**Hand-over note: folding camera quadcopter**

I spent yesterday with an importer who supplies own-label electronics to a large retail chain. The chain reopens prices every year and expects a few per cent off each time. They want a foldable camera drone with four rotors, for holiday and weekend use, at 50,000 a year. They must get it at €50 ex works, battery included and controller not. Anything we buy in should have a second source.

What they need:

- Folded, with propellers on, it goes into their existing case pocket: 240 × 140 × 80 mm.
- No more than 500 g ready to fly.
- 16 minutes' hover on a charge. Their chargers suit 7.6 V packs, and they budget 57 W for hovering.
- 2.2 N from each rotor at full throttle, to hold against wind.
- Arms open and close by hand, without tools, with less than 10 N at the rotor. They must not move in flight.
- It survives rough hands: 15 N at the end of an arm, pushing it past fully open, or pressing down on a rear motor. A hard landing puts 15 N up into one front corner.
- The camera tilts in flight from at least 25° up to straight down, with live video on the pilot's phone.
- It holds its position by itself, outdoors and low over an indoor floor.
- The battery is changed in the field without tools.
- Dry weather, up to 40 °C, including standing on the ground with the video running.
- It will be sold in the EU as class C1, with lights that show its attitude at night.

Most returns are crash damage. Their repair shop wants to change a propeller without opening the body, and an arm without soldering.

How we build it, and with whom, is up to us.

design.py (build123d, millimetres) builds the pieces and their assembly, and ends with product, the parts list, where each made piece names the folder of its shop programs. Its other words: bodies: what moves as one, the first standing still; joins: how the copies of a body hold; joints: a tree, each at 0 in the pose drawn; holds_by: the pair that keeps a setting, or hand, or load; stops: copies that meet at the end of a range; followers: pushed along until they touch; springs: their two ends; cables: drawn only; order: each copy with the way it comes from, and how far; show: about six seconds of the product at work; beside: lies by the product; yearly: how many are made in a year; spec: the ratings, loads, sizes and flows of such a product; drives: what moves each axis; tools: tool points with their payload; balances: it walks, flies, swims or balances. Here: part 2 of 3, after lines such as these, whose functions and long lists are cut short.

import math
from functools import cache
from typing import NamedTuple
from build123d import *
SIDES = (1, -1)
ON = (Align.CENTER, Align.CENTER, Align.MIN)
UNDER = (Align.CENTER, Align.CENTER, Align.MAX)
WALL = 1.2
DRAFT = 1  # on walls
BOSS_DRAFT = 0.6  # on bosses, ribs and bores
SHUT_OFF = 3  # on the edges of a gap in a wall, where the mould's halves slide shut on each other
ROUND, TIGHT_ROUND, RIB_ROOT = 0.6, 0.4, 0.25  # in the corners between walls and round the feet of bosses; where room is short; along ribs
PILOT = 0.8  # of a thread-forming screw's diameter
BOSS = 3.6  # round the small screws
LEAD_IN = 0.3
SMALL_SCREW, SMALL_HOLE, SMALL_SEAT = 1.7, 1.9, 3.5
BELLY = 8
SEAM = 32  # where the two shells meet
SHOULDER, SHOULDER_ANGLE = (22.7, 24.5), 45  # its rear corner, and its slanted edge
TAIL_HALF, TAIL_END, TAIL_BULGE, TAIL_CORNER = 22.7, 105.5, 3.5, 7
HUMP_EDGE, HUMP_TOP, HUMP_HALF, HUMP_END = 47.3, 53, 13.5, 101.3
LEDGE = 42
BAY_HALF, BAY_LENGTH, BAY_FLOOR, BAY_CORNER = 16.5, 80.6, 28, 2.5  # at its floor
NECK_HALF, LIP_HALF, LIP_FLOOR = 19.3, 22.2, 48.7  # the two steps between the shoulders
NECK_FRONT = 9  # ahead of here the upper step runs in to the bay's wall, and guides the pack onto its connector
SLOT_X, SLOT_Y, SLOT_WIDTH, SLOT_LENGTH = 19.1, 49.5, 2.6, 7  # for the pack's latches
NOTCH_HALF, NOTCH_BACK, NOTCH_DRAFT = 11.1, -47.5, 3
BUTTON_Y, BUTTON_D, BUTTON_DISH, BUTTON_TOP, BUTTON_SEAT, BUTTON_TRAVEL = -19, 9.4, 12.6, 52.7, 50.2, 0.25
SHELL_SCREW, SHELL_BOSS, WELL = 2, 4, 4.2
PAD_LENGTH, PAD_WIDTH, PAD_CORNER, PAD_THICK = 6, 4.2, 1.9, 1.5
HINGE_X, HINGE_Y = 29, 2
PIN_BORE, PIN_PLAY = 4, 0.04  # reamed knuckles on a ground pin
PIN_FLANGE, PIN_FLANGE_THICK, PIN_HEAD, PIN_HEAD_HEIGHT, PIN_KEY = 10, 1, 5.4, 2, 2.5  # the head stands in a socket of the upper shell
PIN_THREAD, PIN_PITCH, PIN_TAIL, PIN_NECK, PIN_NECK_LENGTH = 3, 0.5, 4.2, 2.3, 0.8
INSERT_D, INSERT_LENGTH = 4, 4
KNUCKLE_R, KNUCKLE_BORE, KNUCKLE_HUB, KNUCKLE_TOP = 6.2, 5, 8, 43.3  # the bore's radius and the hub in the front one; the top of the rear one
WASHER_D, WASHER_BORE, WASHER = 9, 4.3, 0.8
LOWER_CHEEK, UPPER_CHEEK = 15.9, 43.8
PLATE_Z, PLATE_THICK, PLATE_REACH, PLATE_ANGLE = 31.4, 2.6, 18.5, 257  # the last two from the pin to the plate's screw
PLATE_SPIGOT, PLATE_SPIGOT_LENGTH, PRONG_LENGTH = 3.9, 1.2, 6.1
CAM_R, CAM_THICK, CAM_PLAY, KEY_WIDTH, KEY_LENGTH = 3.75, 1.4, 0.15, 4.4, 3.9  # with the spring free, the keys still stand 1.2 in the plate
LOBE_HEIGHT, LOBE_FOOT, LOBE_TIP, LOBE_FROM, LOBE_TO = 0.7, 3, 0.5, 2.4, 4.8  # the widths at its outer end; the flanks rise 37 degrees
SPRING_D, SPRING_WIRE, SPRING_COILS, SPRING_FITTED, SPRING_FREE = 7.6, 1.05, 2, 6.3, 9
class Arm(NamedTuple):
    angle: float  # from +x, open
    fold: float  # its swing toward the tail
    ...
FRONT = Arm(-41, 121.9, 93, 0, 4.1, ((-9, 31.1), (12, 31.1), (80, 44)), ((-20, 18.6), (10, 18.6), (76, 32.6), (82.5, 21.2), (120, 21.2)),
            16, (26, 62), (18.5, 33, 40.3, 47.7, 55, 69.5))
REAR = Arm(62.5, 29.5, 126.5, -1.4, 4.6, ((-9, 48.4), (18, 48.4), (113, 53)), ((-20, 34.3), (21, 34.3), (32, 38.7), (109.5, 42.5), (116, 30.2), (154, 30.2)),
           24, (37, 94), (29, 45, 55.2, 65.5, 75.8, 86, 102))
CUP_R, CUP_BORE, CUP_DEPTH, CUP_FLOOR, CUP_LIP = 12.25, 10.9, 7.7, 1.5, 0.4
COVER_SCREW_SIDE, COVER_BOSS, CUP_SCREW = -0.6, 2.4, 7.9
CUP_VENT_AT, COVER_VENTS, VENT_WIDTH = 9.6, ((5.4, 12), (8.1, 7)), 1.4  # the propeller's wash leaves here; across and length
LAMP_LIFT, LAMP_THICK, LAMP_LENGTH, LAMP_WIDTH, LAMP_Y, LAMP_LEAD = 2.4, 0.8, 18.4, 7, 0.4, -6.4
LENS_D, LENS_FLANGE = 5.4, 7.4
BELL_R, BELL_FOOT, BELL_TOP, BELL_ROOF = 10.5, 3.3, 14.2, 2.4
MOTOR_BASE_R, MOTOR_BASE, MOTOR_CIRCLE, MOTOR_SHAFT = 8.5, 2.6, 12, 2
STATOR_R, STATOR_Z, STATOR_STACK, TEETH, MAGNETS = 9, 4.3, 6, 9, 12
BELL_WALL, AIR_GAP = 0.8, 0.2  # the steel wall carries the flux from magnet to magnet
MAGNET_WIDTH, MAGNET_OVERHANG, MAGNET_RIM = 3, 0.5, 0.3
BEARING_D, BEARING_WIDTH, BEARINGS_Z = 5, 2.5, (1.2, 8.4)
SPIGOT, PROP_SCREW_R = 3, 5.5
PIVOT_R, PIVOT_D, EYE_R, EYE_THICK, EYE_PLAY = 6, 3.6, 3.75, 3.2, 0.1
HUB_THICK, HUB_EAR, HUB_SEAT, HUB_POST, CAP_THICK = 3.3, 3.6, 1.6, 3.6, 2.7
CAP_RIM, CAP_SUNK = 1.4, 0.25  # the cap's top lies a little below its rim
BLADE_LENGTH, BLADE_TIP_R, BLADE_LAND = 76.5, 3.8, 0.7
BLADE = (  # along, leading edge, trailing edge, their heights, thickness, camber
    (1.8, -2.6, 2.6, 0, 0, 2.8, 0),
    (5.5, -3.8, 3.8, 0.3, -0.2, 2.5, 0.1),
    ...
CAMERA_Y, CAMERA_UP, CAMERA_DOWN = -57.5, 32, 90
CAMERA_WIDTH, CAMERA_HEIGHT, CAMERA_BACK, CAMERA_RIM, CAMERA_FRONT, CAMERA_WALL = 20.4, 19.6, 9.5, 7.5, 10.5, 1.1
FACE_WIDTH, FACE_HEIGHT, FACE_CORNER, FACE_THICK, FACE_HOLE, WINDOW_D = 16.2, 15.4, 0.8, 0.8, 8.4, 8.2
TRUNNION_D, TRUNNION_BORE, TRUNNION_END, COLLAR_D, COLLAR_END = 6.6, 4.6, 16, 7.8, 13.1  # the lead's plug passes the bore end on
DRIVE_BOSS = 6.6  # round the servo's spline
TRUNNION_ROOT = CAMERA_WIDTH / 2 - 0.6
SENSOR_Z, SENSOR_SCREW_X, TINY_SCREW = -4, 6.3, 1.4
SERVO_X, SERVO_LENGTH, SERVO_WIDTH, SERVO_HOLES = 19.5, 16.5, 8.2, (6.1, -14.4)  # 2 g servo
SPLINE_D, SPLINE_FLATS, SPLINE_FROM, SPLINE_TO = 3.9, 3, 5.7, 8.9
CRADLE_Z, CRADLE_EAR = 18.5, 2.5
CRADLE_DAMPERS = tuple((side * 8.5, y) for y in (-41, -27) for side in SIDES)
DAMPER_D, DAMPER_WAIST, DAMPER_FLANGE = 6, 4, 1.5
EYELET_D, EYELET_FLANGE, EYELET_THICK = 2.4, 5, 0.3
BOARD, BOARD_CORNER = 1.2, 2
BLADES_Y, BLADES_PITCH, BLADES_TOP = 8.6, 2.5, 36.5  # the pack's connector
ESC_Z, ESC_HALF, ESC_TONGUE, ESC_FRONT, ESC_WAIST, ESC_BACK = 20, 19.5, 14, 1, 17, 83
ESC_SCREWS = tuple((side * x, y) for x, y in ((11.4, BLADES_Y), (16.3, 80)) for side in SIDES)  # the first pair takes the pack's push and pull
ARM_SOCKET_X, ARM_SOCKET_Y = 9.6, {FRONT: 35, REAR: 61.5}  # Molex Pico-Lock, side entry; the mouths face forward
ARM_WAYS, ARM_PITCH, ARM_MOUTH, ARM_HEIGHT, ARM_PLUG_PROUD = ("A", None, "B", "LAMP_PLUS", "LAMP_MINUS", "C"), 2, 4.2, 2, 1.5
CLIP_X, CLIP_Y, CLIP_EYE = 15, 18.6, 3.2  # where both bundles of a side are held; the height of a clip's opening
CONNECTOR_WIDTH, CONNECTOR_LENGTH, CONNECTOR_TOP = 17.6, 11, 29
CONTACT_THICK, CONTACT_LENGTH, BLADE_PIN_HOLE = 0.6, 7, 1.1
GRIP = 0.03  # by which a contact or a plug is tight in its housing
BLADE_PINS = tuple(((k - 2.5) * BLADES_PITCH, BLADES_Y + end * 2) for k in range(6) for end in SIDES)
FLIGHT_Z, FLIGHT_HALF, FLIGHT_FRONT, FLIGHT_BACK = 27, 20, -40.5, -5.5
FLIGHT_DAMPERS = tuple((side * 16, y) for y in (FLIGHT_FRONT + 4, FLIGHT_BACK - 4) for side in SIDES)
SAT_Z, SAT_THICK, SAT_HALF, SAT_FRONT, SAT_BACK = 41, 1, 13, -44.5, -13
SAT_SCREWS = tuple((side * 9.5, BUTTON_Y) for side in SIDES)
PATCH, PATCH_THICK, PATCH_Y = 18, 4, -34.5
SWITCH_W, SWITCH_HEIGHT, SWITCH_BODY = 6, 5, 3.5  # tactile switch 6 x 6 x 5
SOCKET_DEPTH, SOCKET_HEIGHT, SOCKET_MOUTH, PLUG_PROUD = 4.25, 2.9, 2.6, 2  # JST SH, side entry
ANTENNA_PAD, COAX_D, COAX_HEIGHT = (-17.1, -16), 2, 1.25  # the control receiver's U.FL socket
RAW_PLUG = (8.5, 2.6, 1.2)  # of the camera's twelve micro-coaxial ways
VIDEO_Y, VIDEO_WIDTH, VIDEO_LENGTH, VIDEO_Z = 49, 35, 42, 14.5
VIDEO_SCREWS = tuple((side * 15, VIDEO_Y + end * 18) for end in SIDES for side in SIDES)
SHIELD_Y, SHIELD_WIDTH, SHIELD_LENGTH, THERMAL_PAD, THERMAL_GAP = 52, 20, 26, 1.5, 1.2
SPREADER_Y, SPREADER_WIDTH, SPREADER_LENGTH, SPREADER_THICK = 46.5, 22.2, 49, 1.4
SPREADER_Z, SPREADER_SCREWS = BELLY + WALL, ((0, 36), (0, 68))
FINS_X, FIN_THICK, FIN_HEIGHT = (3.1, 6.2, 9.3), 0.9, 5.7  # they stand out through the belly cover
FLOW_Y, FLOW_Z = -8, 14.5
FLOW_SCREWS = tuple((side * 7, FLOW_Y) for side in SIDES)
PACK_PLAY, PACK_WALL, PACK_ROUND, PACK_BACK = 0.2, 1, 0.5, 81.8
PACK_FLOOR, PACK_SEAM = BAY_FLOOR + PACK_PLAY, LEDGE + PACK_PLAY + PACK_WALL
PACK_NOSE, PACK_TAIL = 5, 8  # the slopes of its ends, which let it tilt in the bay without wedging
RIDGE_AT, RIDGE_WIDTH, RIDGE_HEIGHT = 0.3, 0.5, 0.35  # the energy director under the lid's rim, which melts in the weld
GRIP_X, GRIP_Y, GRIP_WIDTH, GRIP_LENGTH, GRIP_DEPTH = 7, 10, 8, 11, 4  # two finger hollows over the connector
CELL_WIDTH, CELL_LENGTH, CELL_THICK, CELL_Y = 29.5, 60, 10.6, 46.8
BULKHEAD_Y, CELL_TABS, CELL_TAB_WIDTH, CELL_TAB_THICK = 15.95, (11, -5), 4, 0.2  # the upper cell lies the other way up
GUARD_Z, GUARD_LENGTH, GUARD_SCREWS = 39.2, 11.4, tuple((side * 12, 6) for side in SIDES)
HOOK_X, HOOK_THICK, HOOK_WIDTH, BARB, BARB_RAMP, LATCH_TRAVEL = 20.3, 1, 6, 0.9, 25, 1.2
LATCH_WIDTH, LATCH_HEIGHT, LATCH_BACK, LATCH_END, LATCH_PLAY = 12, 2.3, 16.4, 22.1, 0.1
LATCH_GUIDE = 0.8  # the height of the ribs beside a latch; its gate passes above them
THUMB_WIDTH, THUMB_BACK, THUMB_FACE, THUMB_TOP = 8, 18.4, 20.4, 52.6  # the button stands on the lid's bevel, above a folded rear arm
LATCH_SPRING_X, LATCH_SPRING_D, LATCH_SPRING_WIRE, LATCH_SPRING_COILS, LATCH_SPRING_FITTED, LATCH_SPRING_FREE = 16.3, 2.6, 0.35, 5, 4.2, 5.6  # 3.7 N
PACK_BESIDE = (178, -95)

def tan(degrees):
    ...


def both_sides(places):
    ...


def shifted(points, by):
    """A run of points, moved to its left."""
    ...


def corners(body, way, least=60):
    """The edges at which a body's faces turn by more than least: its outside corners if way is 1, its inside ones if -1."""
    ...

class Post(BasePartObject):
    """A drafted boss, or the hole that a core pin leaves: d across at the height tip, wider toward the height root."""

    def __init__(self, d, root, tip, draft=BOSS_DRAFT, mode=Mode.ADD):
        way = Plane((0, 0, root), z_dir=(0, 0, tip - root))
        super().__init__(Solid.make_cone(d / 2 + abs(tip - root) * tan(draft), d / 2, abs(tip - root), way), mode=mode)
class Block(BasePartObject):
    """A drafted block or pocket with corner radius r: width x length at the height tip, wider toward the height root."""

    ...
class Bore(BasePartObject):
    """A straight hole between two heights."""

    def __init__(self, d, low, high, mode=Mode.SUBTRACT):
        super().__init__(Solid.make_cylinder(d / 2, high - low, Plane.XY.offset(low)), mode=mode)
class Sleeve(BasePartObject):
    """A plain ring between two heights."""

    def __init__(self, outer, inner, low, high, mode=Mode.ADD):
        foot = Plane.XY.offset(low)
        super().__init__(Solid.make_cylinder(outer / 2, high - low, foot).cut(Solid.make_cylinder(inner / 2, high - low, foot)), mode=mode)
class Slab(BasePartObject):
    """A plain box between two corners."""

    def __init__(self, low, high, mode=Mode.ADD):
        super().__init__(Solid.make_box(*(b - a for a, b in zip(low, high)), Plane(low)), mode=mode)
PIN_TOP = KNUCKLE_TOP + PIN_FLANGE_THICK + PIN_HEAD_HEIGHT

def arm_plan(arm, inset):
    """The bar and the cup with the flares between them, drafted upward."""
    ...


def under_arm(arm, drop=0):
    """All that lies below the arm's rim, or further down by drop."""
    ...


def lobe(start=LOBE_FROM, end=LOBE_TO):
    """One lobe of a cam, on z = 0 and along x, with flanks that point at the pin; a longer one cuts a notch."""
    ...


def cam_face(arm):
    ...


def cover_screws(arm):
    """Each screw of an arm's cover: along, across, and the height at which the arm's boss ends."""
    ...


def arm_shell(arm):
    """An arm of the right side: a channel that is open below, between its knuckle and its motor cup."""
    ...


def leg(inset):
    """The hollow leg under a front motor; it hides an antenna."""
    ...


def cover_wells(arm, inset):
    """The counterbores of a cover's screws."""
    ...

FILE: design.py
@cache
def arm_cover(arm):
    """Closes a right arm from below"""
    with BuildPart() as cover:
        add(arm_plan(arm, 0))
        Slab((-1, -10, 0), (arm.cover, 10, 60), mode=Mode.SUBTRACT)
        add(under_arm(arm), mode=Mode.INTERSECT)
        for along, across, z in cover_screws(arm):
            with Locations((along, across)):
                Post(SMALL_SEAT + 1 if along < arm.length else SMALL_SEAT + 1.8, z - 6, z - (LAMP_THICK if along > arm.length else 0))
        add(under_arm(arm, WALL), mode=Mode.SUBTRACT)
        add(cover_wells(arm, 0), mode=Mode.SUBTRACT)
        with Locations(*[place[:2] for place in cover_screws(arm)]):
            Bore(SMALL_HOLE, 0, 60)
        with Locations((arm.length, arm.offset + LAMP_Y)):
            Bore(LENS_D + 0.2, arm.sole - 2, arm.sole + 1)
        for across, length in COVER_VENTS:
            with Locations(*[(arm.length - 1, arm.offset + side * across) for side in (SIDES[:1] if arm is FRONT else SIDES)]):
                Block(length, VENT_WIDTH, 0.6, arm.sole - 2, arm.sole + 1, 0, mode=Mode.SUBTRACT)
        if arm is FRONT:
            add(leg(0))
            add(leg(1), mode=Mode.SUBTRACT)
    return cover.part


def mirrored(piece):
    with BuildPart() as left:
        add(piece)
        mirror(about=Plane.XZ, mode=Mode.REPLACE)
    return left.part


def make_front_right_arm():
    return arm_shell(FRONT)


def make_front_left_arm():
    return mirrored(arm_shell(FRONT))


def make_rear_right_arm():
    return arm_shell(REAR)


def make_rear_left_arm():
    return mirrored(arm_shell(REAR))


def make_front_right_cover():
    return arm_cover(FRONT)


def make_front_left_cover():
    return mirrored(arm_cover(FRONT))


def make_rear_right_cover():
    return arm_cover(REAR)


def make_rear_left_cover():
    return mirrored(arm_cover(REAR))


def make_lamp_lens():
    """Its flange lies on the cover, under the lamp board"""
    with BuildPart() as lens:
        Post(LENS_D, 0, -WALL - 0.4)
        fillet(lens.edges().group_by(Axis.Z)[0], 0.6)
        Post(LENS_FLANGE - 0.1, 0, LAMP_LIFT)
        Post(LENS_FLANGE - 2.4, LAMP_LIFT, 0.4, mode=Mode.SUBTRACT)
    return lens.part


LAMP_END = CUP_SCREW + 2.1  # from the lamp to the board's screwed end


def lamp_board():
    with BuildPart() as board:
        with BuildSketch():
            with Locations((LAMP_END - LAMP_LENGTH / 2, 0)):
                RectangleRounded(LAMP_LENGTH, LAMP_WIDTH, 2.5)
            with Locations((CUP_SCREW, 0)):
                Circle(SMALL_HOLE / 2, mode=Mode.SUBTRACT)
        extrude(amount=LAMP_THICK)
    return board.part


def make_front_lamp_board():
    """Its lamp is green"""
    return lamp_board()


def make_rear_lamp_board():
    """Its lamp is red, and so is the board, to tell the two apart"""
    return lamp_board()


def make_leg_antenna():
    """A meander printed on a strip of board"""
    with BuildPart() as antenna:
        Box(2.8, 0.6, 17, align=ON)
    return antenna.part


# ---------------------------------------------------------------- hinge parts


def cam_slot(inset, root, tip):
    """The outline that a cam slides in: a round middle and two keys."""
    with BuildPart() as slot:
        Post(2 * (LOBE_TO + inset), root, tip)
        Block(20, KEY_WIDTH + inset, 0, root, tip, BOSS_DRAFT, mode=Mode.INTERSECT)
        Post(2 * (CAM_R + 1.5 * inset), root, tip)
    return slot.part


def make_detent_cam():
    """Its two keys carry the lobes in front, and reach back along the spring."""
    with BuildPart() as cam:
        add(cam_slot(0, 0, -KEY_LENGTH))
        chamfer(cam.edges().group_by(Axis.Z)[0], LEAD_IN)
        Post(SPRING_D + 0.2, -KEY_LENGTH, -CAM_THICK, mode=Mode.SUBTRACT)
        with PolarLocations(0, 2):
            add(lobe(LOBE_FROM, LOBE_TO - 0.25))
        Bore(PIN_BORE + 0.1, -5, 5)
        Post(PIN_BORE, 0, -LEAD_IN, draft=45, mode=Mode.SUBTRACT)
    return cam.part


def make_cam_plate():
    """Its slot keys the upper cam and its two prongs the lower one; x runs from the pin to the shell screw that holds it."""
    with BuildPart() as plate:
        with BuildSketch():
            Circle(KNUCKLE_R)
            Polygon((2, -4.5), (PLATE_REACH, -3), (PLATE_REACH, 3), (2, 4.5), align=None)
            with Locations((PLATE_REACH, 0)):
                Circle(3)
        extrude(amount=PLATE_THICK)
        with BuildPart():
            Post(2 * KNUCKLE_BORE - 0.15, 0, -PRONG_LENGTH)
            Block(20, KEY_WIDTH + CAM_PLAY - 0.02, 0, -PRONG_LENGTH, 0, BOSS_DRAFT, mode=Mode.SUBTRACT)
        add([cam_slot(CAM_PLAY, PLATE_THICK, 0), cam_slot(CAM_PLAY, -PRONG_LENGTH, 0)], mode=Mode.SUBTRACT)
        with Locations((PLATE_REACH, 0)):
            Post(PLATE_SPIGOT, 0, -PLATE_SPIGOT_LENGTH)  # clocks it on its post before the shells close
            Bore(SHELL_SCREW + 0.15, -2, 4)
    return plate.part


def coil(outer, wire, length):
    with BuildPart() as spring:
        Sleeve(outer, outer - 2 * wire, 0, length)
    return spring.part


def make_hinge_spring():
    return coil(SPRING_D, SPRING_WIRE, SPRING_FITTED)


def make_hinge_pin():
    """Its shoulder seats on z = 0. The thread takes hold before the flange meets the free stack, and draws the spring down."""
    shank, flange, tail = (PIN_BORE - PIN_PLAY) / 2, KNUCKLE_TOP - LOWER_CHEEK, PIN_THREAD / 2
    neck, top = flange + PIN_FLANGE_THICK, PIN_TOP - LOWER_CHEEK
    with BuildPart() as pin:
        with BuildSketch(Plane.XZ):
            Polygon((0, -PIN_TAIL), (tail - LEAD_IN, -PIN_TAIL), (tail, LEAD_IN - PIN_TAIL), (tail, -PIN_NECK_LENGTH), (PIN_NECK / 2, -PIN_NECK_LENGTH), (PIN_NECK / 2, 0),
                    (shank - 0.2, 0), (shank, 0.4), (shank, flange), (PIN_FLANGE / 2, flange), (PIN_FLANGE / 2, neck), (PIN_HEAD / 2, neck),
                    (PIN_HEAD / 2, top - LEAD_IN), (PIN_HEAD / 2 - LEAD_IN, top), (0, top), align=None)
        revolve(axis=Axis.Z)
        with BuildSketch(Plane.XY.offset(top)):
            RegularPolygon(PIN_KEY / 2, 6, major_radius=False)
        extrude(amount=-PIN_HEAD_HEIGHT, mode=Mode.SUBTRACT)
    return pin.part


def make_hinge_insert():
    with BuildPart() as insert:
        Sleeve(INSERT_D, PIN_THREAD, -INSERT_LENGTH, 0)
    return insert.part


def make_thrust_washer():
    with BuildPart() as washer:
        Sleeve(WASHER_D, WASHER_BORE, 0, WASHER)
    return washer.part


# ---------------------------------------------------------------- motor: the parts of one bought unit, on its mounting face


def make_motor_base():
    with BuildPart() as base:
        Cylinder(MOTOR_BASE_R, MOTOR_BASE, align=ON)
        Cylinder(3.5, BEARINGS_Z[1] + BEARING_WIDTH, align=ON)
        Bore(4, 0, 12)
        Bore(BEARING_D, 0, BEARINGS_Z[0] + BEARING_WIDTH)
        Bore(BEARING_D, BEARINGS_Z[1], 12)
        with PolarLocations(MOTOR_CIRCLE / 2, 4, 45):
            Bore(2, 0, MOTOR_BASE)
    return base.part


def make_motor_stator():
    with BuildPart() as stator:
        with BuildSketch(Plane.XY.offset(STATOR_Z)):
            Circle(STATOR_R)
            Circle(STATOR_R - 0.8, mode=Mode.SUBTRACT)
            with PolarLocations(STATOR_R, TEETH, 180 / TEETH):
                Rectangle(3, 1.2, mode=Mode.SUBTRACT)
            with PolarLocations(6.4, TEETH):
                Rectangle(4.2, 1.5)
            Circle(4.6)
            Circle(3.5, mode=Mode.SUBTRACT)
        extrude(amount=STATOR_STACK)
    return stator.part


def make_motor_windings():
    with BuildPart() as windings:
        with BuildSketch(Plane.YZ.offset(4.7)) as turn:
            with Locations((0, STATOR_Z + STATOR_STACK / 2)):
                RectangleRounded(3.2, STATOR_STACK + 2, 1.2)
                Rectangle(1.5, STATOR_STACK, mode=Mode.SUBTRACT)
        one = extrude(amount=3.3, mode=Mode.PRIVATE)
        with PolarLocations(0, TEETH):
            add(one)
        Sleeve(11.6, 10, STATOR_Z - 1.3, STATOR_Z - 0.5)  # the wires that link the coils
    return windings.part


def make_motor_bell():
    roof = BELL_TOP - BELL_ROOF
    with BuildPart() as bell:
        with Locations((0, 0, BELL_FOOT)):
            Cylinder(BELL_R, BELL_TOP - BELL_FOOT, align=ON)
        chamfer(bell.edges().group_by(Axis.Z)[-1], 0.5)
        Bore(2 * (BELL_R - BELL_WALL), 0, roof)
        with BuildSketch(Plane.XY.offset(roof)):
            Circle(BELL_R - 1.5)
            Circle(3.6, mode=Mode.SUBTRACT)
            Rectangle(4.2, 2 * BELL_R, mode=Mode.SUBTRACT)
            Rectangle(2 * BELL_R, 2, mode=Mode.SUBTRACT)
        extrude(amount=BELL_ROOF, mode=Mode.SUBTRACT)  # the windows that let the air in
        Bore(MOTOR_SHAFT, 0.2, BELL_TOP, mode=Mode.ADD)
        Bore(SPIGOT, BEARINGS_Z[1] + BEARING_WIDTH, BELL_TOP + 2.5, mode=Mode.ADD)
        Sleeve(3, 1.5, BEARINGS_Z[0] - 0.45, BEARINGS_Z[0], mode=Mode.SUBTRACT)
        with Locations((0, PROP_SCREW_R), (0, -PROP_SCREW_R)):
            Bore(2, roof, BELL_TOP)
    return bell.part


def make_motor_magnets():
    """Arc magnets, bonded into the bell; a rim at their top spaces them."""
    outer, inner = BELL_R - BELL_WALL, STATOR_R + AIR_GAP
    foot, top = STATOR_Z - MAGNET_OVERHANG, STATOR_Z + STATOR_STACK + MAGNET_OVERHANG
    with BuildPart() as magnets:
        with BuildSketch(Plane.XY.offset(foot)):
            with PolarLocations(inner, MAGNETS, 180 / MAGNETS):
                Rectangle(2, MAGNET_WIDTH)
            Circle(outer, mode=Mode.INTERSECT)
            Circle(inner, mode=Mode.SUBTRACT)
        extrude(amount=top - foot)
        Sleeve(2 * outer, 2 * inner, top, top + MAGNET_RIM)
    return magnets.part


def make_motor_bearing_outer():
    with BuildPart() as ring:
        Sleeve(BEARING_D, 3.3, 0, BEARING_WIDTH)
    return ring.part


def make_motor_bearing_inner():
    with BuildPart() as ring:
        Sleeve(3.2, MOTOR_SHAFT, 0, BEARING_WIDTH)
    return ring.part


def make_motor_clip():
    with BuildPart() as clip:
        Sleeve(3.2, 1.5, BEARINGS_Z[0] - 0.4, BEARINGS_Z[0])
        Slab((0, -0.55, 0), (2, 0.55, 2), mode=Mode.SUBTRACT)
    return clip.part


# ---------------------------------------------------------------- propellers

FORK = EYE_THICK + 2 * EYE_PLAY
PIVOTS = both_sides([(PIVOT_R, 0)])
HUB_SCREWS = [(0, side * PROP_SCREW_R) for side in SIDES]


def make_propeller_hub():
    with BuildPart() as hub:
        for z in (0, HUB_THICK):
            grown = (HUB_THICK - z) * tan(DRAFT)
            with BuildSketch(Plane.XY.offset(z)) as cross:
                SlotCenterToCenter(2 * PIVOT_R, 2 * (EYE_R + grown))
                SlotCenterToCenter(2 * PROP_SCREW_R, 2 * (HUB_EAR + grown), rotation=90)
                fillet(cross.vertices().filter_by(lambda corner: abs(corner.X) < 4 and abs(corner.Y) < 4), 1 - grown)
        loft(ruled=True)
        with Locations(*PIVOTS):
            Post(PIVOT_D, HUB_THICK, HUB_THICK + FORK)
        chamfer(hub.edges().group_by(Axis.Z)[-1], LEAD_IN)
        with Locations(*PIVOTS):
            Bore(PILOT * SMALL_SCREW, -1, 10)
        Block(HUB_POST, 2 * EYE_R - 0.4, 0.8, HUB_THICK, HUB_THICK + FORK)  # stops the blades
        Post(SPIGOT + 0.05, 0, 2.7, mode=Mode.SUBTRACT)
        Post(SPIGOT, 0, LEAD_IN + 0.1, draft=45, mode=Mode.SUBTRACT)
        with Locations(*HUB_SCREWS):
            Post(4.2, HUB_THICK, HUB_SEAT, mode=Mode.SUBTRACT)
            Bore(2.2, -1, HUB_THICK)
    return hub.part


def make_hub_cap():
    with BuildPart() as cap:
        with BuildSketch():
            RectangleRounded(2 * (PIVOT_R + EYE_R), 2 * EYE_R, 3)
        extrude(amount=CAP_THICK, taper=DRAFT)
        fillet(cap.edges().group_by(Axis.Z)[-1], 0.7)
        Block(2 * (PIVOT_R + EYE_R - CAP_RIM), 2 * (EYE_R - CAP_RIM), 1.8, CAP_THICK + 1, CAP_THICK - CAP_SUNK, 3, mode=Mode.SUBTRACT)
        with Locations(*PIVOTS):
            Post(SMALL_SEAT, CAP_THICK, WALL, mode=Mode.SUBTRACT)
            Bore(SMALL_HOLE, -1, CAP_THICK)
        Post(1.4, CAP_THICK, CAP_THICK - 1, mode=Mode.SUBTRACT)
    return cap.part


def blade_rows(count=25):
    """The blade's sections at even steps, on curves that pass through the given ones and never overshoot them."""
    rates = [[(v - u) / (b[0] - a[0]) for u, v in zip(a, b)] for a, b in zip(BLADE, BLADE[1:])]
    slopes = [rates[0], *([2 * p * q / (p + q) if p * q > 0 else 0 for p, q in zip(a, b)] for a, b in zip(rates, rates[1:])), rates[-1]]
    rows = []
    for i in range(count):
        along = BLADE[0][0] + (BLADE[-1][0] - BLADE[0][0]) * i / (count - 1)
        k = sum(row[0] < along for row in BLADE[1:-1])
        step = BLADE[k + 1][0] - BLADE[k][0]
        t = (along - BLADE[k][0]) / step
        rows.append([a + (b - a) * t * t * (3 - 2 * t) + step * t * (1 - t) * (p * (1 - t) - q * t) for a, b, p, q in zip(BLADE[k], BLADE[k + 1], slopes[k], slopes[k + 1])])
    return rows


def camber_line(row, lift=0):
    """Points from a blade section's leading edge to its trailing edge: lift 1 is its back, -1 its face."""
    along, lead, trail, lead_z, trail_z, thick, camber = row
    land = max(BLADE_LAND, thick - 0.9)
    bulge = ((0, 0), (0.15, 0.7), (0.38, 1), (0.7, 0.75), (1, 0))
    return [Vector(along, -(lead + (trail - lead) * t), lead_z + (trail_z - lead_z) * t + camber * full + lift * (land + (thick - land) * full) / 2) for t, full in bulge]


def chord_curve(row, lift=0):
    return Edge.make_spline(camber_line(row, lift), parameters=[0, 0.15, 0.38, 0.7, 1])


@cache
def make_ccw_blade():
    """Along x from its pivot; it turns anticlockwise seen from above."""
    sections = []
    for row in blade_rows():
        back, face = chord_curve(row, 1), chord_curve(row, -1)
        sections.append(Wire([back, Edge.make_line(back @ 1, face @ 1), face.reversed(), Edge.make_line(face @ 0, back @ 0)]))
    middle = -(BLADE[-1][1] + BLADE[-1][2]) / 2
    with BuildPart() as blade:
        add(Solid.make_loft(sections))
        with BuildSketch(Plane.XY.offset(-2)):
            with Locations((BLADE_LENGTH - BLADE_TIP_R, middle)):
                Rectangle(10, 14, align=(Align.MIN, Align.CENTER))
                Circle(BLADE_TIP_R, mode=Mode.SUBTRACT)
        extrude(amount=8, mode=Mode.SUBTRACT)
        Cylinder(EYE_R, EYE_THICK)
        Bore(PIVOT_D + 0.25, -3, 3)
    return blade.part


def make_cw_blade():
    return mirrored(make_ccw_blade())


# ---------------------------------------------------------------- camera

ACROSS = Plane.YZ  # sketches and posts along the tilt axis


def camera_form(inset):
    """A box with a back that is round about the tilt axis."""
    with BuildPart() as barrel:
        Cylinder(CAMERA_BACK - inset, 30, rotation=(0, 90, 0))
        Box(30, 30, 20, align=ON)
    with BuildPart() as form:
        less = 2 * (inset + (CAMERA_RIM + CAMERA_BACK + 1) * tan(DRAFT))
        Block(CAMERA_WIDTH - less, CAMERA_HEIGHT - less, 2.3 - inset, CAMERA_RIM + inset, -CAMERA_BACK - 1)
        add(barrel.part, mode=Mode.INTERSECT)
    return form.part


def spline_section(play):
    with BuildSketch() as section:
        Circle(SPLINE_D / 2 + play)
        Rectangle(10, SPLINE_FLATS + 2 * play, mode=Mode.INTERSECT)
    return section.sketch


def make_camera_body():
    with BuildPart() as room:
        add(camera_form(CAMERA_WALL))
        with Locations(*both_sides([(SENSOR_SCREW_X, 0)])):
            Post(3, -CAMERA_BACK, SENSOR_Z, mode=Mode.SUBTRACT)
    with BuildPart() as body:
        add(camera_form(0))
        add(room.part, mode=Mode.SUBTRACT)
        with Locations(*both_sides([(SENSOR_SCREW_X, 0)])):
            Post(PILOT * TINY_SCREW, SENSOR_Z, SENSOR_Z - 4, mode=Mode.SUBTRACT)
        with Locations(ACROSS.location):
            Post(COLLAR_D, -TRUNNION_ROOT, -COLLAR_END)
            Post(TRUNNION_D, -COLLAR_END, -TRUNNION_END)
        chamfer(body.edges().group_by(Axis.X)[0], LEAD_IN)
        with Locations(ACROSS.location):
            Post(TRUNNION_BORE, -TRUNNION_END, -TRUNNION_ROOT + 2, mode=Mode.SUBTRACT)
            Post(DRIVE_BOSS, TRUNNION_ROOT, SERVO_X - SPLINE_FROM - 0.2)
        extrude(ACROSS.offset(SERVO_X - SPLINE_TO) * spline_section(-0.02), amount=4, mode=Mode.SUBTRACT)
    return body.part


def make_camera_bezel():
    seat = CAMERA_FRONT - FACE_THICK
    with BuildPart() as bezel:
        with BuildSketch(Plane.XY.offset(CAMERA_RIM)):
            RectangleRounded(CAMERA_WIDTH, CAMERA_HEIGHT, 2.6)
        with BuildSketch(Plane.XY.offset(CAMERA_FRONT)):
            RectangleRounded(FACE_WIDTH + 2.4, FACE_HEIGHT + 2.4, 1.8)
        loft(ruled=True)
        inner = 2 * CAMERA_WALL + 0.25
        Block(CAMERA_WIDTH - inner, CAMERA_HEIGHT - inner, 1.5, CAMERA_RIM, CAMERA_RIM - 1.2)  # spigot
        Block(CAMERA_WIDTH - inner - 2.1, CAMERA_HEIGHT - inner - 2.1, 0.6, CAMERA_RIM - 2, seat - 1, mode=Mode.SUBTRACT)
        Block(FACE_WIDTH + 0.2, FACE_HEIGHT + 0.2, 0.9, CAMERA_FRONT + 1, seat, mode=Mode.SUBTRACT)
        Bore(WINDOW_D - 1.8, CAMERA_RIM, CAMERA_FRONT)
    return bezel.part


def make_camera_face():
    with BuildPart() as face:
        with BuildSketch():
            RectangleRounded(FACE_WIDTH, FACE_HEIGHT, FACE_CORNER)
            Circle(FACE_HOLE / 2, mode=Mode.SUBTRACT)
        extrude(amount=FACE_THICK)
    return face.part


def make_camera_window():
    with BuildPart() as window:
        Cylinder(WINDOW_D / 2, FACE_THICK, align=ON)
    return window.part


def raw_socket():
    """For the camera's lead: the plug is pressed in from +z, and the lead leaves it along -x."""
    length, width, _ = RAW_PLUG
    with BuildPart() as housing:
        Box(length, width, 1, align=ON)
        Slab((0.5 - length / 2, 0.5 - width / 2, 0.2), (length / 2 - 0.5, width / 2 - 0.5, 1), mode=Mode.SUBTRACT)
    return housing.part


def make_camera_plug():
    length, width, high = RAW_PLUG
    with BuildPart() as housing:
        Slab((0.5 - length / 2, 0.5 - (width + GRIP) / 2, 0.3), (length / 2 - 0.5, (width + GRIP) / 2 - 0.5, 1))
        Slab((-length / 2, -width / 2, 1), (length / 2, width / 2, 1 + high))
    return housing.part


SENSOR_SOCKET = Pos(2, 5.7, SENSOR_Z + 1)


def make_camera_module():
    """Image sensor with an M7 lens and a socket"""
    with BuildPart() as module:
        Slab((-8, -6, SENSOR_Z), (8, 7.1, SENSOR_Z + 1))
        with Locations(SENSOR_SOCKET):
            add(raw_socket())
        Slab((-4.2, -4.2, SENSOR_Z + 1), (4.2, 4.2, 2))
        Bore(7, 2, CAMERA_RIM + 1, mode=Mode.ADD)
        Post(2.5, CAMERA_RIM + 1, CAMERA_RIM + 0.2, draft=60, mode=Mode.SUBTRACT)
        with Locations(*both_sides([(SENSOR_SCREW_X, 0)])):
            Bore(TINY_SCREW + 0.2, SENSOR_Z, SENSOR_Z + 1)
    return module.part


def make_servo_case():
    """Its ears bear on z = 0 and its output points to +z"""
    half = SERVO_WIDTH / 2
    with BuildPart() as case:
        Slab((half - SERVO_LENGTH, -half, -9.3), (half, half, SPLINE_FROM - 2))
        Slab((SERVO_HOLES[1] - 1.6, -half, -1), (SERVO_HOLES[0] + 1.6, half, 0))
        Bore(SERVO_WIDTH - 0.2, 0, SPLINE_FROM, mode=Mode.ADD)
        Bore(2.5, SPLINE_FROM - 3, SPLINE_FROM)
        with Locations(*[(x, 0) for x in SERVO_HOLES]):
            Bore(TINY_SCREW + 0.2, -1, 0)
    return case.part


def make_servo_output():
    with BuildPart() as output:
        Bore(2.44, SPLINE_FROM - 2.95, SPLINE_FROM + 0.05, mode=Mode.ADD)
        extrude(Plane.XY.offset(SPLINE_FROM + 0.05) * spline_section(0), amount=SPLINE_TO - SPLINE_FROM - 0.05)
    return output.part


def make_camera_cradle():
    """A fork on four dampers: one prong bears the trunnion, the other the servo"""
    inner, top = COLLAR_END + 0.1, CRADLE_Z + BOARD
    back, posts = NOTCH_BACK + 2.3, [CAMERA_Y - x for x in SERVO_HOLES]
    with BuildPart() as cradle:
        with BuildSketch(Plane.XY.offset(CRADLE_Z)) as fork:
            Polygon((-12.5, -23), (-12.5, -38.5), (-inner - 3.6, -38.5), (-inner - 3.6, CAMERA_Y - 6), (-inner + 0.2, CAMERA_Y - 6), (-inner + 0.2, back), (inner + 1.6, back),
                    (inner + 1.6, posts[0] - 1.9), (SERVO_X + 0.3, posts[0] - 1.9), (SERVO_X + 0.3, -38.5), (12.5, -38.5), (12.5, -23), align=None)
            fillet(fork.vertices(), 0.4)
            with Locations(*CRADLE_DAMPERS):
                Circle(DAMPER_WAIST / 2, mode=Mode.SUBTRACT)
        extrude(amount=BOARD)
        with BuildPart(mode=Mode.PRIVATE) as ear:
            with BuildSketch(Plane.YZ.offset(-inner + 1)):
                with Locations((CAMERA_Y, SEAM)):
                    Circle(TRUNNION_D / 2 + 2)
                Polygon((CAMERA_Y - 5.4, top), (-39.5, top), (-39.5, top + 2), (CAMERA_Y + 4, SEAM + 2), (CAMERA_Y - 5, SEAM), align=None)
            extrude(amount=-5)
            with Locations((-inner - CRADLE_EAR / 2 - 0.2, CAMERA_Y)):
                Block(CRADLE_EAR, 50, 0, top, SEAM + 6, BOSS_DRAFT, mode=Mode.INTERSECT)
        add(ear.part)
        for y in posts:
            with Locations((SERVO_X - 1.85, y)):
                Block(3.6, 3.2, 0, top, SEAM + 2.4, BOSS_DRAFT)
        with Locations((SERVO_X - 1.85, sum(posts) / 2)):
            Block(WALL, posts[1] - posts[0], 0, top, SEAM - SERVO_WIDTH / 2 - 0.3, BOSS_DRAFT)
        with Locations(Pos(0, CAMERA_Y, SEAM) * ACROSS.location):
            Bore(TRUNNION_D + 0.25, -20, -10)
            with Locations(*[(-x, 0) for x in SERVO_HOLES]):
                Bore(PILOT * TINY_SCREW, 10, 22)
    return cradle.part


# ---------------------------------------------------------------- boards, modules and connectors


def make_motor_board():
    with BuildPart() as board:
        with BuildSketch() as outline:
            half = [(ESC_TONGUE, ESC_FRONT), (ESC_TONGUE, ESC_WAIST), (ESC_HALF, ESC_WAIST), (ESC_HALF, ESC_BACK)]
            Polygon(*half, *((-x, y) for x, y in half[::-1]), align=None)
            fillet(outline.vertices(), BOARD_CORNER)
            with Locations(*ESC_SCREWS):
                Circle(SMALL_HOLE / 2, mode=Mode.SUBTRACT)
            with Locations(*BLADE_PINS):
                Circle(BLADE_PIN_HOLE / 2, mode=Mode.SUBTRACT)
        extrude(amount=BOARD)
    return board.part


def make_flight_board():
    with BuildPart() as board:
        with BuildSketch():
            with Locations((0, (FLIGHT_FRONT + FLIGHT_BACK) / 2)):
                RectangleRounded(2 * FLIGHT_HALF, FLIGHT_BACK - FLIGHT_FRONT, BOARD_CORNER)
            with Locations(*FLIGHT_DAMPERS):
                Circle(DAMPER_WAIST / 2, mode=Mode.SUBTRACT)
        extrude(amount=BOARD)
    return board.part


def make_satellite_board():
    with BuildPart() as board:
        with BuildSketch():
            with Locations((0, (SAT_FRONT + SAT_BACK) / 2)):
                RectangleRounded(2 * SAT_HALF, SAT_BACK - SAT_FRONT, BOARD_CORNER)
            with Locations(*SAT_SCREWS):
                Circle(SMALL_HOLE / 2, mode=Mode.SUBTRACT)
        extrude(amount=SAT_THICK)
    return board.part


def make_patch_antenna():
    with BuildPart() as patch:
        with BuildSketch():
            RectangleRounded(PATCH, PATCH, 2)
        extrude(amount=PATCH_THICK - 0.1)
        Slab((-7, -7, 0), (7, 7, PATCH_THICK))
    return patch.part


def make_switch_body():
    with BuildPart() as body:
        Box(SWITCH_W, SWITCH_W, SWITCH_BODY, align=ON)
        with GridLocations(7.4, 4.5, 2, 2):
            Box(1.6, 0.7, 0.3, align=ON)
        Bore(3.6, SWITCH_BODY - 0.8 - BUTTON_TRAVEL, SWITCH_BODY)
    return body.part


def make_switch_plunger():
    with BuildPart() as plunger:
        Bore(3.5, SWITCH_BODY - 0.8, SWITCH_HEIGHT, mode=Mode.ADD)
    return plunger.part


def make_connector_housing():
    with BuildPart() as housing:
        Box(CONNECTOR_WIDTH, CONNECTOR_LENGTH, CONNECTOR_TOP - ESC_Z - BOARD, align=ON)
        with GridLocations(BLADES_PITCH, 0, 6, 1):
            Box(CONTACT_THICK - GRIP, CONTACT_LENGTH, 20, mode=Mode.SUBTRACT)
    return housing.part

def make_connector_blade():
    with BuildPart() as blade:
        Box(CONTACT_THICK, CONTACT_LENGTH, BLADES_TOP - ESC_Z - BOARD, align=ON)
        chamfer(blade.edges().group_by(Axis.Z)[-1].filter_by(Axis.X), 0.8)
        with GridLocations(0, 4, 1, 2):
            Box(CONTACT_THICK, 0.7, BOARD + 0.8, align=UNDER)
    return blade.part


def socket(ways):
    """JST SH, side entry; its mouth faces -y."""
    with BuildPart() as housing:
        Slab((-ways / 2 - 1, -SOCKET_MOUTH, 0), (ways / 2 + 1, SOCKET_DEPTH - SOCKET_MOUTH, SOCKET_HEIGHT))
        Slab((-ways / 2, -SOCKET_MOUTH, 0.5), (ways / 2, 0.5, SOCKET_HEIGHT - 0.5), mode=Mode.SUBTRACT)
    return housing.part


def plug(ways):
    with BuildPart() as housing:
        Slab((-(ways + GRIP) / 2, -SOCKET_MOUTH, 0.5), ((ways + GRIP) / 2, 0.4, SOCKET_HEIGHT - 0.5))
        Slab((-ways / 2 - 1, -SOCKET_MOUTH - PLUG_PROUD, 0.3), (ways / 2 + 1, -SOCKET_MOUTH, SOCKET_HEIGHT - 0.1))
    return housing.part


def make_socket_3():
    return socket(3)


def make_socket_4():
    return socket(4)


def make_socket_5():
    return socket(5)


def make_socket_8():
    return socket(8)


def make_socket_10():
    return socket(10)


def make_plug_3():
    return plug(3)


def make_plug_4():
    return plug(4)


def make_plug_5():
    return plug(5)


def make_plug_8():
    return plug(8)


def make_plug_10():
    return plug(10)


ARM_PLUG_HALF = len(ARM_WAYS) * ARM_PITCH / 2


def make_arm_socket():
    """Its mouth faces -y."""
    with BuildPart() as housing:
        Slab((-ARM_PLUG_HALF - 2, -ARM_MOUTH, 0), (ARM_PLUG_HALF + 2, 3.4, ARM_HEIGHT))
        Slab((-ARM_PLUG_HALF, -ARM_MOUTH, 0.3), (ARM_PLUG_HALF, 0.3, ARM_HEIGHT - 0.3), mode=Mode.SUBTRACT)
    return housing.part


def make_arm_plug():
    """Crimped on an arm's three phase wires and its lamp pair; its key sets the rotor's direction."""
    with BuildPart() as housing:
        Slab((-ARM_PLUG_HALF - GRIP / 2, -ARM_MOUTH, 0.3), (ARM_PLUG_HALF + GRIP / 2, 0.2, ARM_HEIGHT - 0.3))
        Slab((-ARM_PLUG_HALF - 1, -ARM_MOUTH - ARM_PLUG_PROUD, 0.1), (ARM_PLUG_HALF + 1, -ARM_MOUTH, ARM_HEIGHT))
    return housing.part


def make_antenna_socket():
    """U.FL"""
    with BuildPart() as jack:
        Box(2.6, 2.6, 0.35, align=ON)
        Cylinder(COAX_D / 2, COAX_HEIGHT, align=ON)
    return jack.part


def make_antenna_plug():
    """U.FL; the lead leaves it along -y."""
    with BuildPart() as cap:
        Bore(COAX_D + 0.8, 0.45, 2.2, mode=Mode.ADD)
        Slab((-0.8, -3, 0.8), (0.8, 0, 2.2))
        Bore(COAX_D - 0.01, 0, COAX_HEIGHT)
    return cap.part


VIDEO_EDGE = Pos(0, VIDEO_Y - VIDEO_LENGTH / 2, VIDEO_Z) * Rot(0, 180, 0)  # its three sockets are underneath, in reach through the hatch
VIDEO_SOCKET, VIDEO_RAW, VIDEO_COAX = VIDEO_EDGE * Pos(0, SOCKET_MOUTH), VIDEO_EDGE * Pos(7, 5.5) * Rot(0, 0, 90), VIDEO_EDGE * Pos(-7, 4)
FLOW_SOCKET = Pos(0, FLOW_Y - 6 + SOCKET_MOUTH, FLOW_Z + 1)


def make_video_module():
    """Encoder and 5 GHz transmitter under a shield, which faces the heat spreader."""
    with BuildPart() as module:
        with Locations((0, VIDEO_Y, VIDEO_Z)):
            Box(VIDEO_WIDTH, VIDEO_LENGTH, 1, align=ON)
            Box(11, 11, 1.9, align=ON)
        with Locations((0, SHIELD_Y, VIDEO_Z)):
            Box(SHIELD_WIDTH, SHIELD_LENGTH, VIDEO_Z - SPREADER_Z - SPREADER_THICK - THERMAL_GAP, align=UNDER)
        with Locations(*VIDEO_SCREWS):
            Bore(SMALL_HOLE, VIDEO_Z, VIDEO_Z + 1)
        add([VIDEO_SOCKET * socket(5), VIDEO_RAW * raw_socket(), VIDEO_COAX * make_antenna_socket()])
    return module.part


def make_thermal_pad():
    """The video module's shield squeezes it by a fifth."""
    with BuildPart() as pad:
        Box(SHIELD_WIDTH - 1, SHIELD_LENGTH - 1, THERMAL_PAD, align=ON)
    return pad.part


def spreader_section():
    """The extrusion across its length: a base on z = 0, with the fins below it."""
    fins = [(x + way * FIN_THICK / 2, z) for x in sorted(side * x for x in FINS_X for side in SIDES) for way, z in ((-1, 0), (-1, -FIN_HEIGHT), (1, -FIN_HEIGHT), (1, 0))]
    half = SPREADER_WIDTH / 2
    return [(-half, 0), *fins, (half, 0), (half, SPREADER_THICK), (-half, SPREADER_THICK)]


def make_heat_spreader():
    """42 cm2 of it meet the air behind the belly cover's grille: at 12 W/m2K the module's 2 W warm it by about 40 K."""
    with BuildPart() as sink:
        with BuildSketch(Plane.XZ):
            Polygon(*spreader_section(), align=None)
        extrude(amount=SPREADER_LENGTH / 2, both=True)
        with Locations(*[(x, y - SPREADER_Y) for x, y in SPREADER_SCREWS]):
            Bore(SMALL_HOLE, 0, SPREADER_THICK)
    return sink.part


def make_flow_module():
    """The downward camera."""
    with BuildPart() as module:
        with Locations((0, FLOW_Y, FLOW_Z)):
            Box(18, 12, 1, align=ON)
            Box(8, 8, 2.5, align=UNDER)
            Cylinder(3, FLOW_Z - BELLY, align=UNDER)
        with Locations(*FLOW_SCREWS):
            Bore(SMALL_HOLE, FLOW_Z, FLOW_Z + 1)
        add(FLOW_SOCKET * socket(4))
    return module.part


def make_wire_clip():
    with BuildPart() as clip:
        with BuildSketch(Plane.XZ):
            RectangleRounded(8.9, 5, 0.4, align=(Align.CENTER, Align.MIN))
            with Locations((0, CLIP_EYE)):
                RectangleRounded(7.9, 2.6, 0.6, mode=Mode.SUBTRACT)
        extrude(amount=1.2, both=True)
    return clip.part


def make_damper():
    with BuildPart() as damper:
        Sleeve(DAMPER_D, EYELET_D, -DAMPER_FLANGE, BOARD + DAMPER_FLANGE)
        fillet(damper.edges().filter_by(GeomType.CIRCLE).group_by(SortBy.RADIUS)[-1], 0.6)
        Sleeve(DAMPER_D + 1, DAMPER_WAIST, 0, BOARD, mode=Mode.SUBTRACT)
    return damper.part


def make_damper_eyelet():
    """The screw clamps this on its boss, and leaves the damper free to give."""
    top = BOARD + DAMPER_FLANGE
    with BuildPart() as eyelet:
        Sleeve(EYELET_D, SMALL_SCREW + 0.1, -DAMPER_FLANGE, top)
        Sleeve(EYELET_FLANGE, SMALL_SCREW + 0.1, top, top + EYELET_THICK)
    return eyelet.part


# ---------------------------------------------------------------- pack

LATCH_SPRING_Z = PACK_SEAM + LATCH_SPRING_D / 2 + 0.15
LATCH_TOP = PACK_SEAM + LATCH_HEIGHT + LATCH_PLAY  # of its guide


def pack_plan(inset):
    """Narrow between the shoulders, as wide as the tail behind them."""
    nose, neck, wide, first, second = BAY_HALF + 0.15, NECK_HALF - 0.3, TAIL_HALF - 0.5, NECK_FRONT + 0.7, SHOULDER[1] + 0.7
    half = [(0, 0.2), (nose, 0.2), (nose, first), (neck, first), (neck, second), (wide, second), (wide, PACK_BACK), (0, PACK_BACK)]
    half = shifted(half, inset)[1:-1]
    return [*half, *((-x, y) for x, y in half[::-1])]


def tub_form(inset):
    with BuildPart() as form:
        for z in (PACK_FLOOR + inset, PACK_SEAM + inset):
            less, below = PACK_PLAY + inset, PACK_SEAM - z
            front, back = less + 0.1 + below * tan(PACK_NOSE), BAY_LENGTH - less - below * tan(PACK_TAIL)
            with BuildSketch(Plane.XY.offset(z)), Locations((0, (front + back) / 2)):
                RectangleRounded(2 * (BAY_HALF - less + (z - PACK_FLOOR) * tan(DRAFT)), back - front, BAY_CORNER - less + 0.2)
        loft(ruled=True)
        fillet(form.edges().group_by(Axis.Z)[0], 1.3 - inset)
    return form.part


def make_pack_tub():
    with BuildPart() as room:
        add(tub_form(PACK_WALL))
        with Locations((0, BULKHEAD_Y)):
            Block(2 * BAY_HALF, 0.9, 0, PACK_FLOOR, GUARD_Z + 3, BOSS_DRAFT, mode=Mode.SUBTRACT)  # keeps the pouches off the guard board
        with Locations(*GUARD_SCREWS):
            Post(BOSS, PACK_FLOOR, GUARD_Z, mode=Mode.SUBTRACT)
        fillet(corners(room.part, 1).filter_by_position(Axis.Z, PACK_FLOOR, GUARD_Z), RIB_ROOT)
        with Locations(*[(x, BULKHEAD_Y) for x in CELL_TABS]):
            Block(CELL_TAB_WIDTH + 0.4, 3, 0, PACK_SEAM, PACK_FLOOR + 4.5)
    with BuildPart() as tub:
        add(tub_form(0))
        Slab((-30, -5, PACK_SEAM - PACK_WALL), (30, 90, PACK_SEAM))
        fillet(corners(tub.part, -1), PACK_ROUND)
        with BuildSketch(Plane.XY.offset(PACK_SEAM)):
            Polygon(*pack_plan(0), align=None)
        extrude(amount=-20, mode=Mode.INTERSECT)
        add(room.part, mode=Mode.SUBTRACT)
        with Locations(*GUARD_SCREWS):
            Post(PILOT * SMALL_SCREW - 0.1, GUARD_Z, GUARD_Z - 8, mode=Mode.SUBTRACT)
        with Locations((0, BLADES_Y, PACK_FLOOR)):
            Box(CONNECTOR_WIDTH + 0.8, CONNECTOR_LENGTH + 0.8, 4, mode=Mode.SUBTRACT)
        with Locations(*both_sides([(LATCH_SPRING_X - 0.47, SLOT_Y)])):
            Block(0.9, LATCH_SPRING_D - 0.2, 0, PACK_SEAM - 0.5, LATCH_SPRING_Z + 1.2, BOSS_DRAFT)  # seats a latch's spring
        with Locations(*both_sides([(SLOT_X - 0.7, SLOT_Y + end * (LATCH_WIDTH / 2 + 0.6)) for end in SIDES])):
            Block(5, 0.9, 0, PACK_SEAM - 0.5, PACK_SEAM + LATCH_GUIDE, BOSS_DRAFT)  # guide the latches sideways
        with Locations(*both_sides([(HOOK_X - (HOOK_THICK + LATCH_TRAVEL) / 2, SLOT_Y)])):
            Block(HOOK_THICK + LATCH_TRAVEL, HOOK_WIDTH + 0.3, 0, PACK_SEAM + 1, LEDGE, 0, mode=Mode.SUBTRACT)
        with Locations(*both_sides([(NECK_HALF - 1.9, 18), (TAIL_HALF - 2.1, 72)])):
            Block(0.9, 8, 0, PACK_SEAM - 0.5, PACK_SEAM + 1.5, 2)  # locate the lid
    return tub.part


def lid_form(inset):
    with BuildPart() as form:
        for rise in (0, 12):
            with BuildSketch(Plane.XY.offset(PACK_SEAM - inset + rise)):
                Polygon(*pack_plan(inset + rise * tan(DRAFT)), align=None)
        loft(ruled=True)
        with BuildSketch(Plane.XZ):
            eave = (30, HUMP_TOP - (HUMP_TOP - HUMP_EDGE) * (30 - HUMP_HALF) / (TAIL_HALF - HUMP_HALF))
            Polygon(*shifted([eave, (HUMP_HALF, HUMP_TOP), (-HUMP_HALF, HUMP_TOP), (-eave[0], eave[1])], inset), (-30, 35), (30, 35), align=None)
        extrude(amount=100, both=True, mode=Mode.INTERSECT)
        with BuildSketch(Plane.YZ):
            foot = (inset, PACK_SEAM)
            Polygon(foot, (inset + 12 * tan(PACK_NOSE), PACK_SEAM + 12), (-2, PACK_SEAM + 12), (-2, PACK_SEAM), align=None)
        extrude(amount=30, both=True, mode=Mode.SUBTRACT)
        with BuildPart(mode=Mode.SUBTRACT) as grips:
            with Locations(*both_sides([(GRIP_X, GRIP_Y)])):
                Block(GRIP_WIDTH + 2 * inset, GRIP_LENGTH + 2 * inset, 2 + inset, HUMP_TOP + 1, HUMP_TOP - GRIP_DEPTH - inset, 3)
            fillet(grips.edges().group_by(Axis.Z)[0], PACK_ROUND + inset)
    return form.part


def latch_windows():
    """In the lid's wall for the foot of each slider, and in its bevel for the button."""
    with BuildPart() as windows:
        with Locations(*both_sides([(TAIL_HALF - 0.3, SLOT_Y)])):
            Block(3.4, LATCH_WIDTH + 0.3, 0, PACK_SEAM - 1, LATCH_TOP, SHUT_OFF)
        with Locations(*both_sides([((THUMB_BACK - LATCH_TRAVEL + THUMB_FACE) / 2, SLOT_Y)])):
            Block(THUMB_FACE - THUMB_BACK + LATCH_TRAVEL + 0.3, THUMB_WIDTH + 0.3, 0, LATCH_TOP, HUMP_TOP - 1)
    return windows.part


def make_pack_lid():
    """Its energy director is drawn as moulded, sunk in the tub's flange by the weld's travel"""
    with BuildPart() as room:
        add(lid_form(PACK_WALL))
        fillet(corners(room.part, 1, 45).filter_by_position(Axis.Z, PACK_SEAM, HUMP_TOP), PACK_ROUND)
        with Locations(*both_sides([(SLOT_X - 0.5, SLOT_Y + end * (LATCH_WIDTH / 2 - 0.8)) for end in SIDES])):
            Block(6.8, PACK_WALL, 0, HUMP_TOP, LATCH_TOP, BOSS_DRAFT, mode=Mode.SUBTRACT)  # hold the latches down over their whole travel
        fillet(corners(room.part, 1).filter_by_position(Axis.Z, LATCH_TOP + 0.1, HUMP_TOP), RIB_ROOT)
    with BuildPart() as lid:
        add(lid_form(0))
        add([room.part, latch_windows(), flash_trap()], mode=Mode.SUBTRACT)
        add(weld_ridge())
    return lid.part


def weld_ridge():
    """The energy director: all round the lid's rim, but for the latches' windows."""
    with BuildPart() as ridge:
        for half, mode in ((RIDGE_WIDTH / 2, Mode.ADD), (-RIDGE_WIDTH / 2, Mode.SUBTRACT)):
            for z, share in ((PACK_SEAM, 1), (PACK_SEAM - RIDGE_HEIGHT, 0.2)):
                with BuildSketch(Plane.XY.offset(z)):
                    Polygon(*pack_plan(RIDGE_AT - share * half), align=None)
            loft(ruled=True, mode=mode)
        add(latch_windows(), mode=Mode.SUBTRACT)
    return ridge.part


def flash_trap():
    """The chamfer inside the lid's rim, which the melted ridge fills."""
    with BuildPart() as trap:
        with BuildSketch(Plane.XY.offset(PACK_SEAM)):
            Polygon(*pack_plan(RIDGE_AT + RIDGE_WIDTH / 2), align=None)
        extrude(amount=0.7, taper=45)
    return trap.part


def latch_pocket():
    """For the latch's spring, which lies on the tub's flange."""
    with BuildPart() as pocket:
        with Locations(Pos(0, 0, LATCH_SPRING_Z) * ACROSS.location):
            Block(LATCH_SPRING_D + 0.3, LATCH_SPRING_D + 0.3, 0, LATCH_SPRING_X - 1, LATCH_SPRING_X + LATCH_SPRING_FITTED, BOSS_DRAFT)
    return pocket.part


def make_pack_latch():
    """A greased slider whose hook snaps under the ledge of the bay; the barb's slope leads it in."""
    stem, catch, sole = HOOK_X - HOOK_THICK, LEDGE - WALL - 0.15, PACK_SEAM + LATCH_PLAY / 2
    point, shoulder = catch - 0.4 - (BARB + 0.3) / tan(BARB_RAMP), LATCH_SPRING_Z + 2.2
    with BuildPart() as latch:
        with BuildSketch(Plane.XZ):
            Polygon((stem, sole), (stem, point), (HOOK_X - 0.3, point), (HOOK_X + BARB, catch - 0.4), (HOOK_X + BARB, catch), (HOOK_X, catch), (HOOK_X, sole), align=None)
        extrude(amount=HOOK_WIDTH / 2, both=True)
        with BuildSketch(Plane.XZ):
            Polygon((THUMB_BACK, sole), (THUMB_FACE + 0.6, sole), (THUMB_FACE + 0.6, shoulder), (THUMB_FACE, shoulder + 0.6), (THUMB_FACE, THUMB_TOP - 0.5),
                    (THUMB_FACE - 0.5, THUMB_TOP), (THUMB_BACK, THUMB_TOP), align=None)
        extrude(amount=THUMB_WIDTH / 2, both=True)
        Slab((LATCH_BACK, -LATCH_WIDTH / 2, sole), (LATCH_END, LATCH_WIDTH / 2, sole + LATCH_HEIGHT))
        add(latch_pocket(), mode=Mode.SUBTRACT)
    return latch.part


def make_latch_spring():
    return coil(LATCH_SPRING_D, LATCH_SPRING_WIRE, LATCH_SPRING_FITTED)


def make_cell():
    with BuildPart() as cell:
        Box(CELL_WIDTH, CELL_LENGTH, CELL_THICK, align=ON)
        fillet(cell.edges().filter_by(Axis.Y), 1.5)
    return cell.part


def make_guard_board():
    """Protects and balances the cells; its socket takes the six blades, and all four tabs are welded on top, along its rear edge."""
    with BuildPart() as guard:
        with Locations((0, BLADES_Y, GUARD_Z)):
            Box(29, GUARD_LENGTH, 1, align=ON)
            Box(CONNECTOR_WIDTH, CONNECTOR_LENGTH - 0.6, GUARD_Z - CONNECTOR_TOP - 0.3, align=UNDER)
            with Locations((0, -2.5)), GridLocations(7, 0, 2, 1):
                Box(6, 5, 2, align=ON)
        with Locations((0, BLADES_Y, BLADES_TOP + 0.5)), GridLocations(BLADES_PITCH, 0, 6, 1):
            Box(CONTACT_THICK + 0.1, CONTACT_LENGTH + 0.4, 10, align=UNDER, mode=Mode.SUBTRACT)
        with Locations(*GUARD_SCREWS):
            Bore(SMALL_HOLE, GUARD_Z, GUARD_Z + 1)
    return guard.part


# ---------------------------------------------------------------- screws


def pan_screw(d, length, head, high, point):
    """A pan head with a cross recess; point is how far its tip tapers."""
    with BuildPart() as screw:
        with BuildSketch(Plane.XZ):
            tip = 0.1 * d if point > d / 2 else d / 2 - point
            Polygon((0, -length), (tip, -length), (d / 2, point - length), (d / 2, 0), (head / 2, 0), (head / 2, 0.55 * high), (0.33 * head, high), (0, high), align=None)
        revolve(axis=Axis.Z)
        with Locations((0, 0, high)), PolarLocations(0, 2, 0, 180):
            Box(0.55 * head, 0.13 * head, 1.2 * high, mode=Mode.SUBTRACT)
    return screw.part


def tapping_screw(d, length):
    return pan_screw(d, length, round(1.9 * d, 1), 0.83 * d, 0.8 * d)


def make_tiny_screw():
    return tapping_screw(TINY_SCREW, 4)


def make_short_screw():
    return tapping_screw(SMALL_SCREW, 6)


def make_long_screw():
    return tapping_screw(SMALL_SCREW, 8)


def make_shell_screw():
    return tapping_screw(SHELL_SCREW, 10)


def make_motor_screw():
    return pan_screw(2, 4, 4, 1.6, 0.24)


# ---------------------------------------------------------------- where things stand


class Corner(NamedTuple):
    name: str
    arm: Arm
    side: int
    spin: int  # 1 anticlockwise from above; diagonal rotors turn alike
    hub: float  # the angle of its hub from +x
    blades: tuple  # the angles of its two blades

    @property
    def hinge(self):
        return Pos(self.side * HINGE_X, HINGE_Y) * Rot(0, 0, self.arm.angle if self.side > 0 else 180 - self.arm.angle)

    def on_arm(self, along, across, z):
        return self.hinge * Pos(along, self.side * across, z)

    def in_cup(self, along, across, z):
        return self.on_arm(self.arm.length + along, self.arm.offset + across, z)

    @property
    def motor(self):
        return self.in_cup(0, 0, self.arm.cup - CUP_DEPTH)

    @property
    def rotor(self):
        return Pos(self.motor.position) * Rot(0, 0, self.hub)

    @property
    def seat(self):
        return self.rotor * Pos(0, 0, BELL_TOP)

    @property
    def pivots(self):
        return [Pos((self.seat * Pos(x, y, HUB_THICK + FORK / 2)).position) * Rot(0, 0, angle) for (x, y), angle in zip(PIVOTS, self.blades)]

    @property
    def cam(self):
        return on_pin(self.side, cam_face(self.arm)) * (OVER if self.arm is FRONT else Pos())

    @property
    def socket(self):
        return Pos(self.side * ARM_SOCKET_X, ARM_SOCKET_Y[self.arm], ESC_Z + BOARD)


def on_pin(side, z):
    """A place on a hinge's axis, with x toward the cam plate's screw."""
    return Pos(side * HINGE_X, HINGE_Y, z) * Rot(0, 0, 90 + side * (PLATE_ANGLE - 90))


OVER = Rot(180, 0, 0)
CORNERS = (
    Corner("front right", FRONT, 1, -1, -1, (79, 96)),
    Corner("front left", FRONT, -1, 1, 20, (96, 114)),
    Corner("rear right", REAR, 1, 1, -5, (-81, -106)),
    Corner("rear left", REAR, -1, -1, -10, (-87, -103)),
)
FRONT_RIGHT, FRONT_LEFT, REAR_RIGHT, REAR_LEFT = CORNERS
CAMERA = Pos(0, CAMERA_Y, SEAM) * Rot(90 - CAMERA_UP, 0, 0)
SERVO = Plane((SERVO_X, CAMERA_Y, SEAM), x_dir=(0, -1, 0), z_dir=(-1, 0, 0)).location
PACK = Pos(*PACK_BESIDE, -PACK_FLOOR)
LATCHES = [PACK * Pos(0, SLOT_Y) * Rot(0, 0, turn) for turn in (0, 180)]
LATCH_SPRINGS = [latch * Pos(LATCH_SPRING_X, 0, LATCH_SPRING_Z) * Rot(0, 90, 0) for latch in LATCHES]
SWITCH = Pos(0, BUTTON_Y, SAT_Z + SAT_THICK)
BOARD_FACES = {"motor": (ESC_Z, BOARD), "flight": (FLIGHT_Z, BOARD), "satellite": (SAT_Z, SAT_THICK)}
ANTENNA_Z = PAD_THICK + 1
CONTROL_COAX = Pos(*ANTENNA_PAD, FLIGHT_Z + BOARD)
SPRINGS = [on_pin(side, cam_face(FRONT) + CAM_THICK) for side in SIDES]
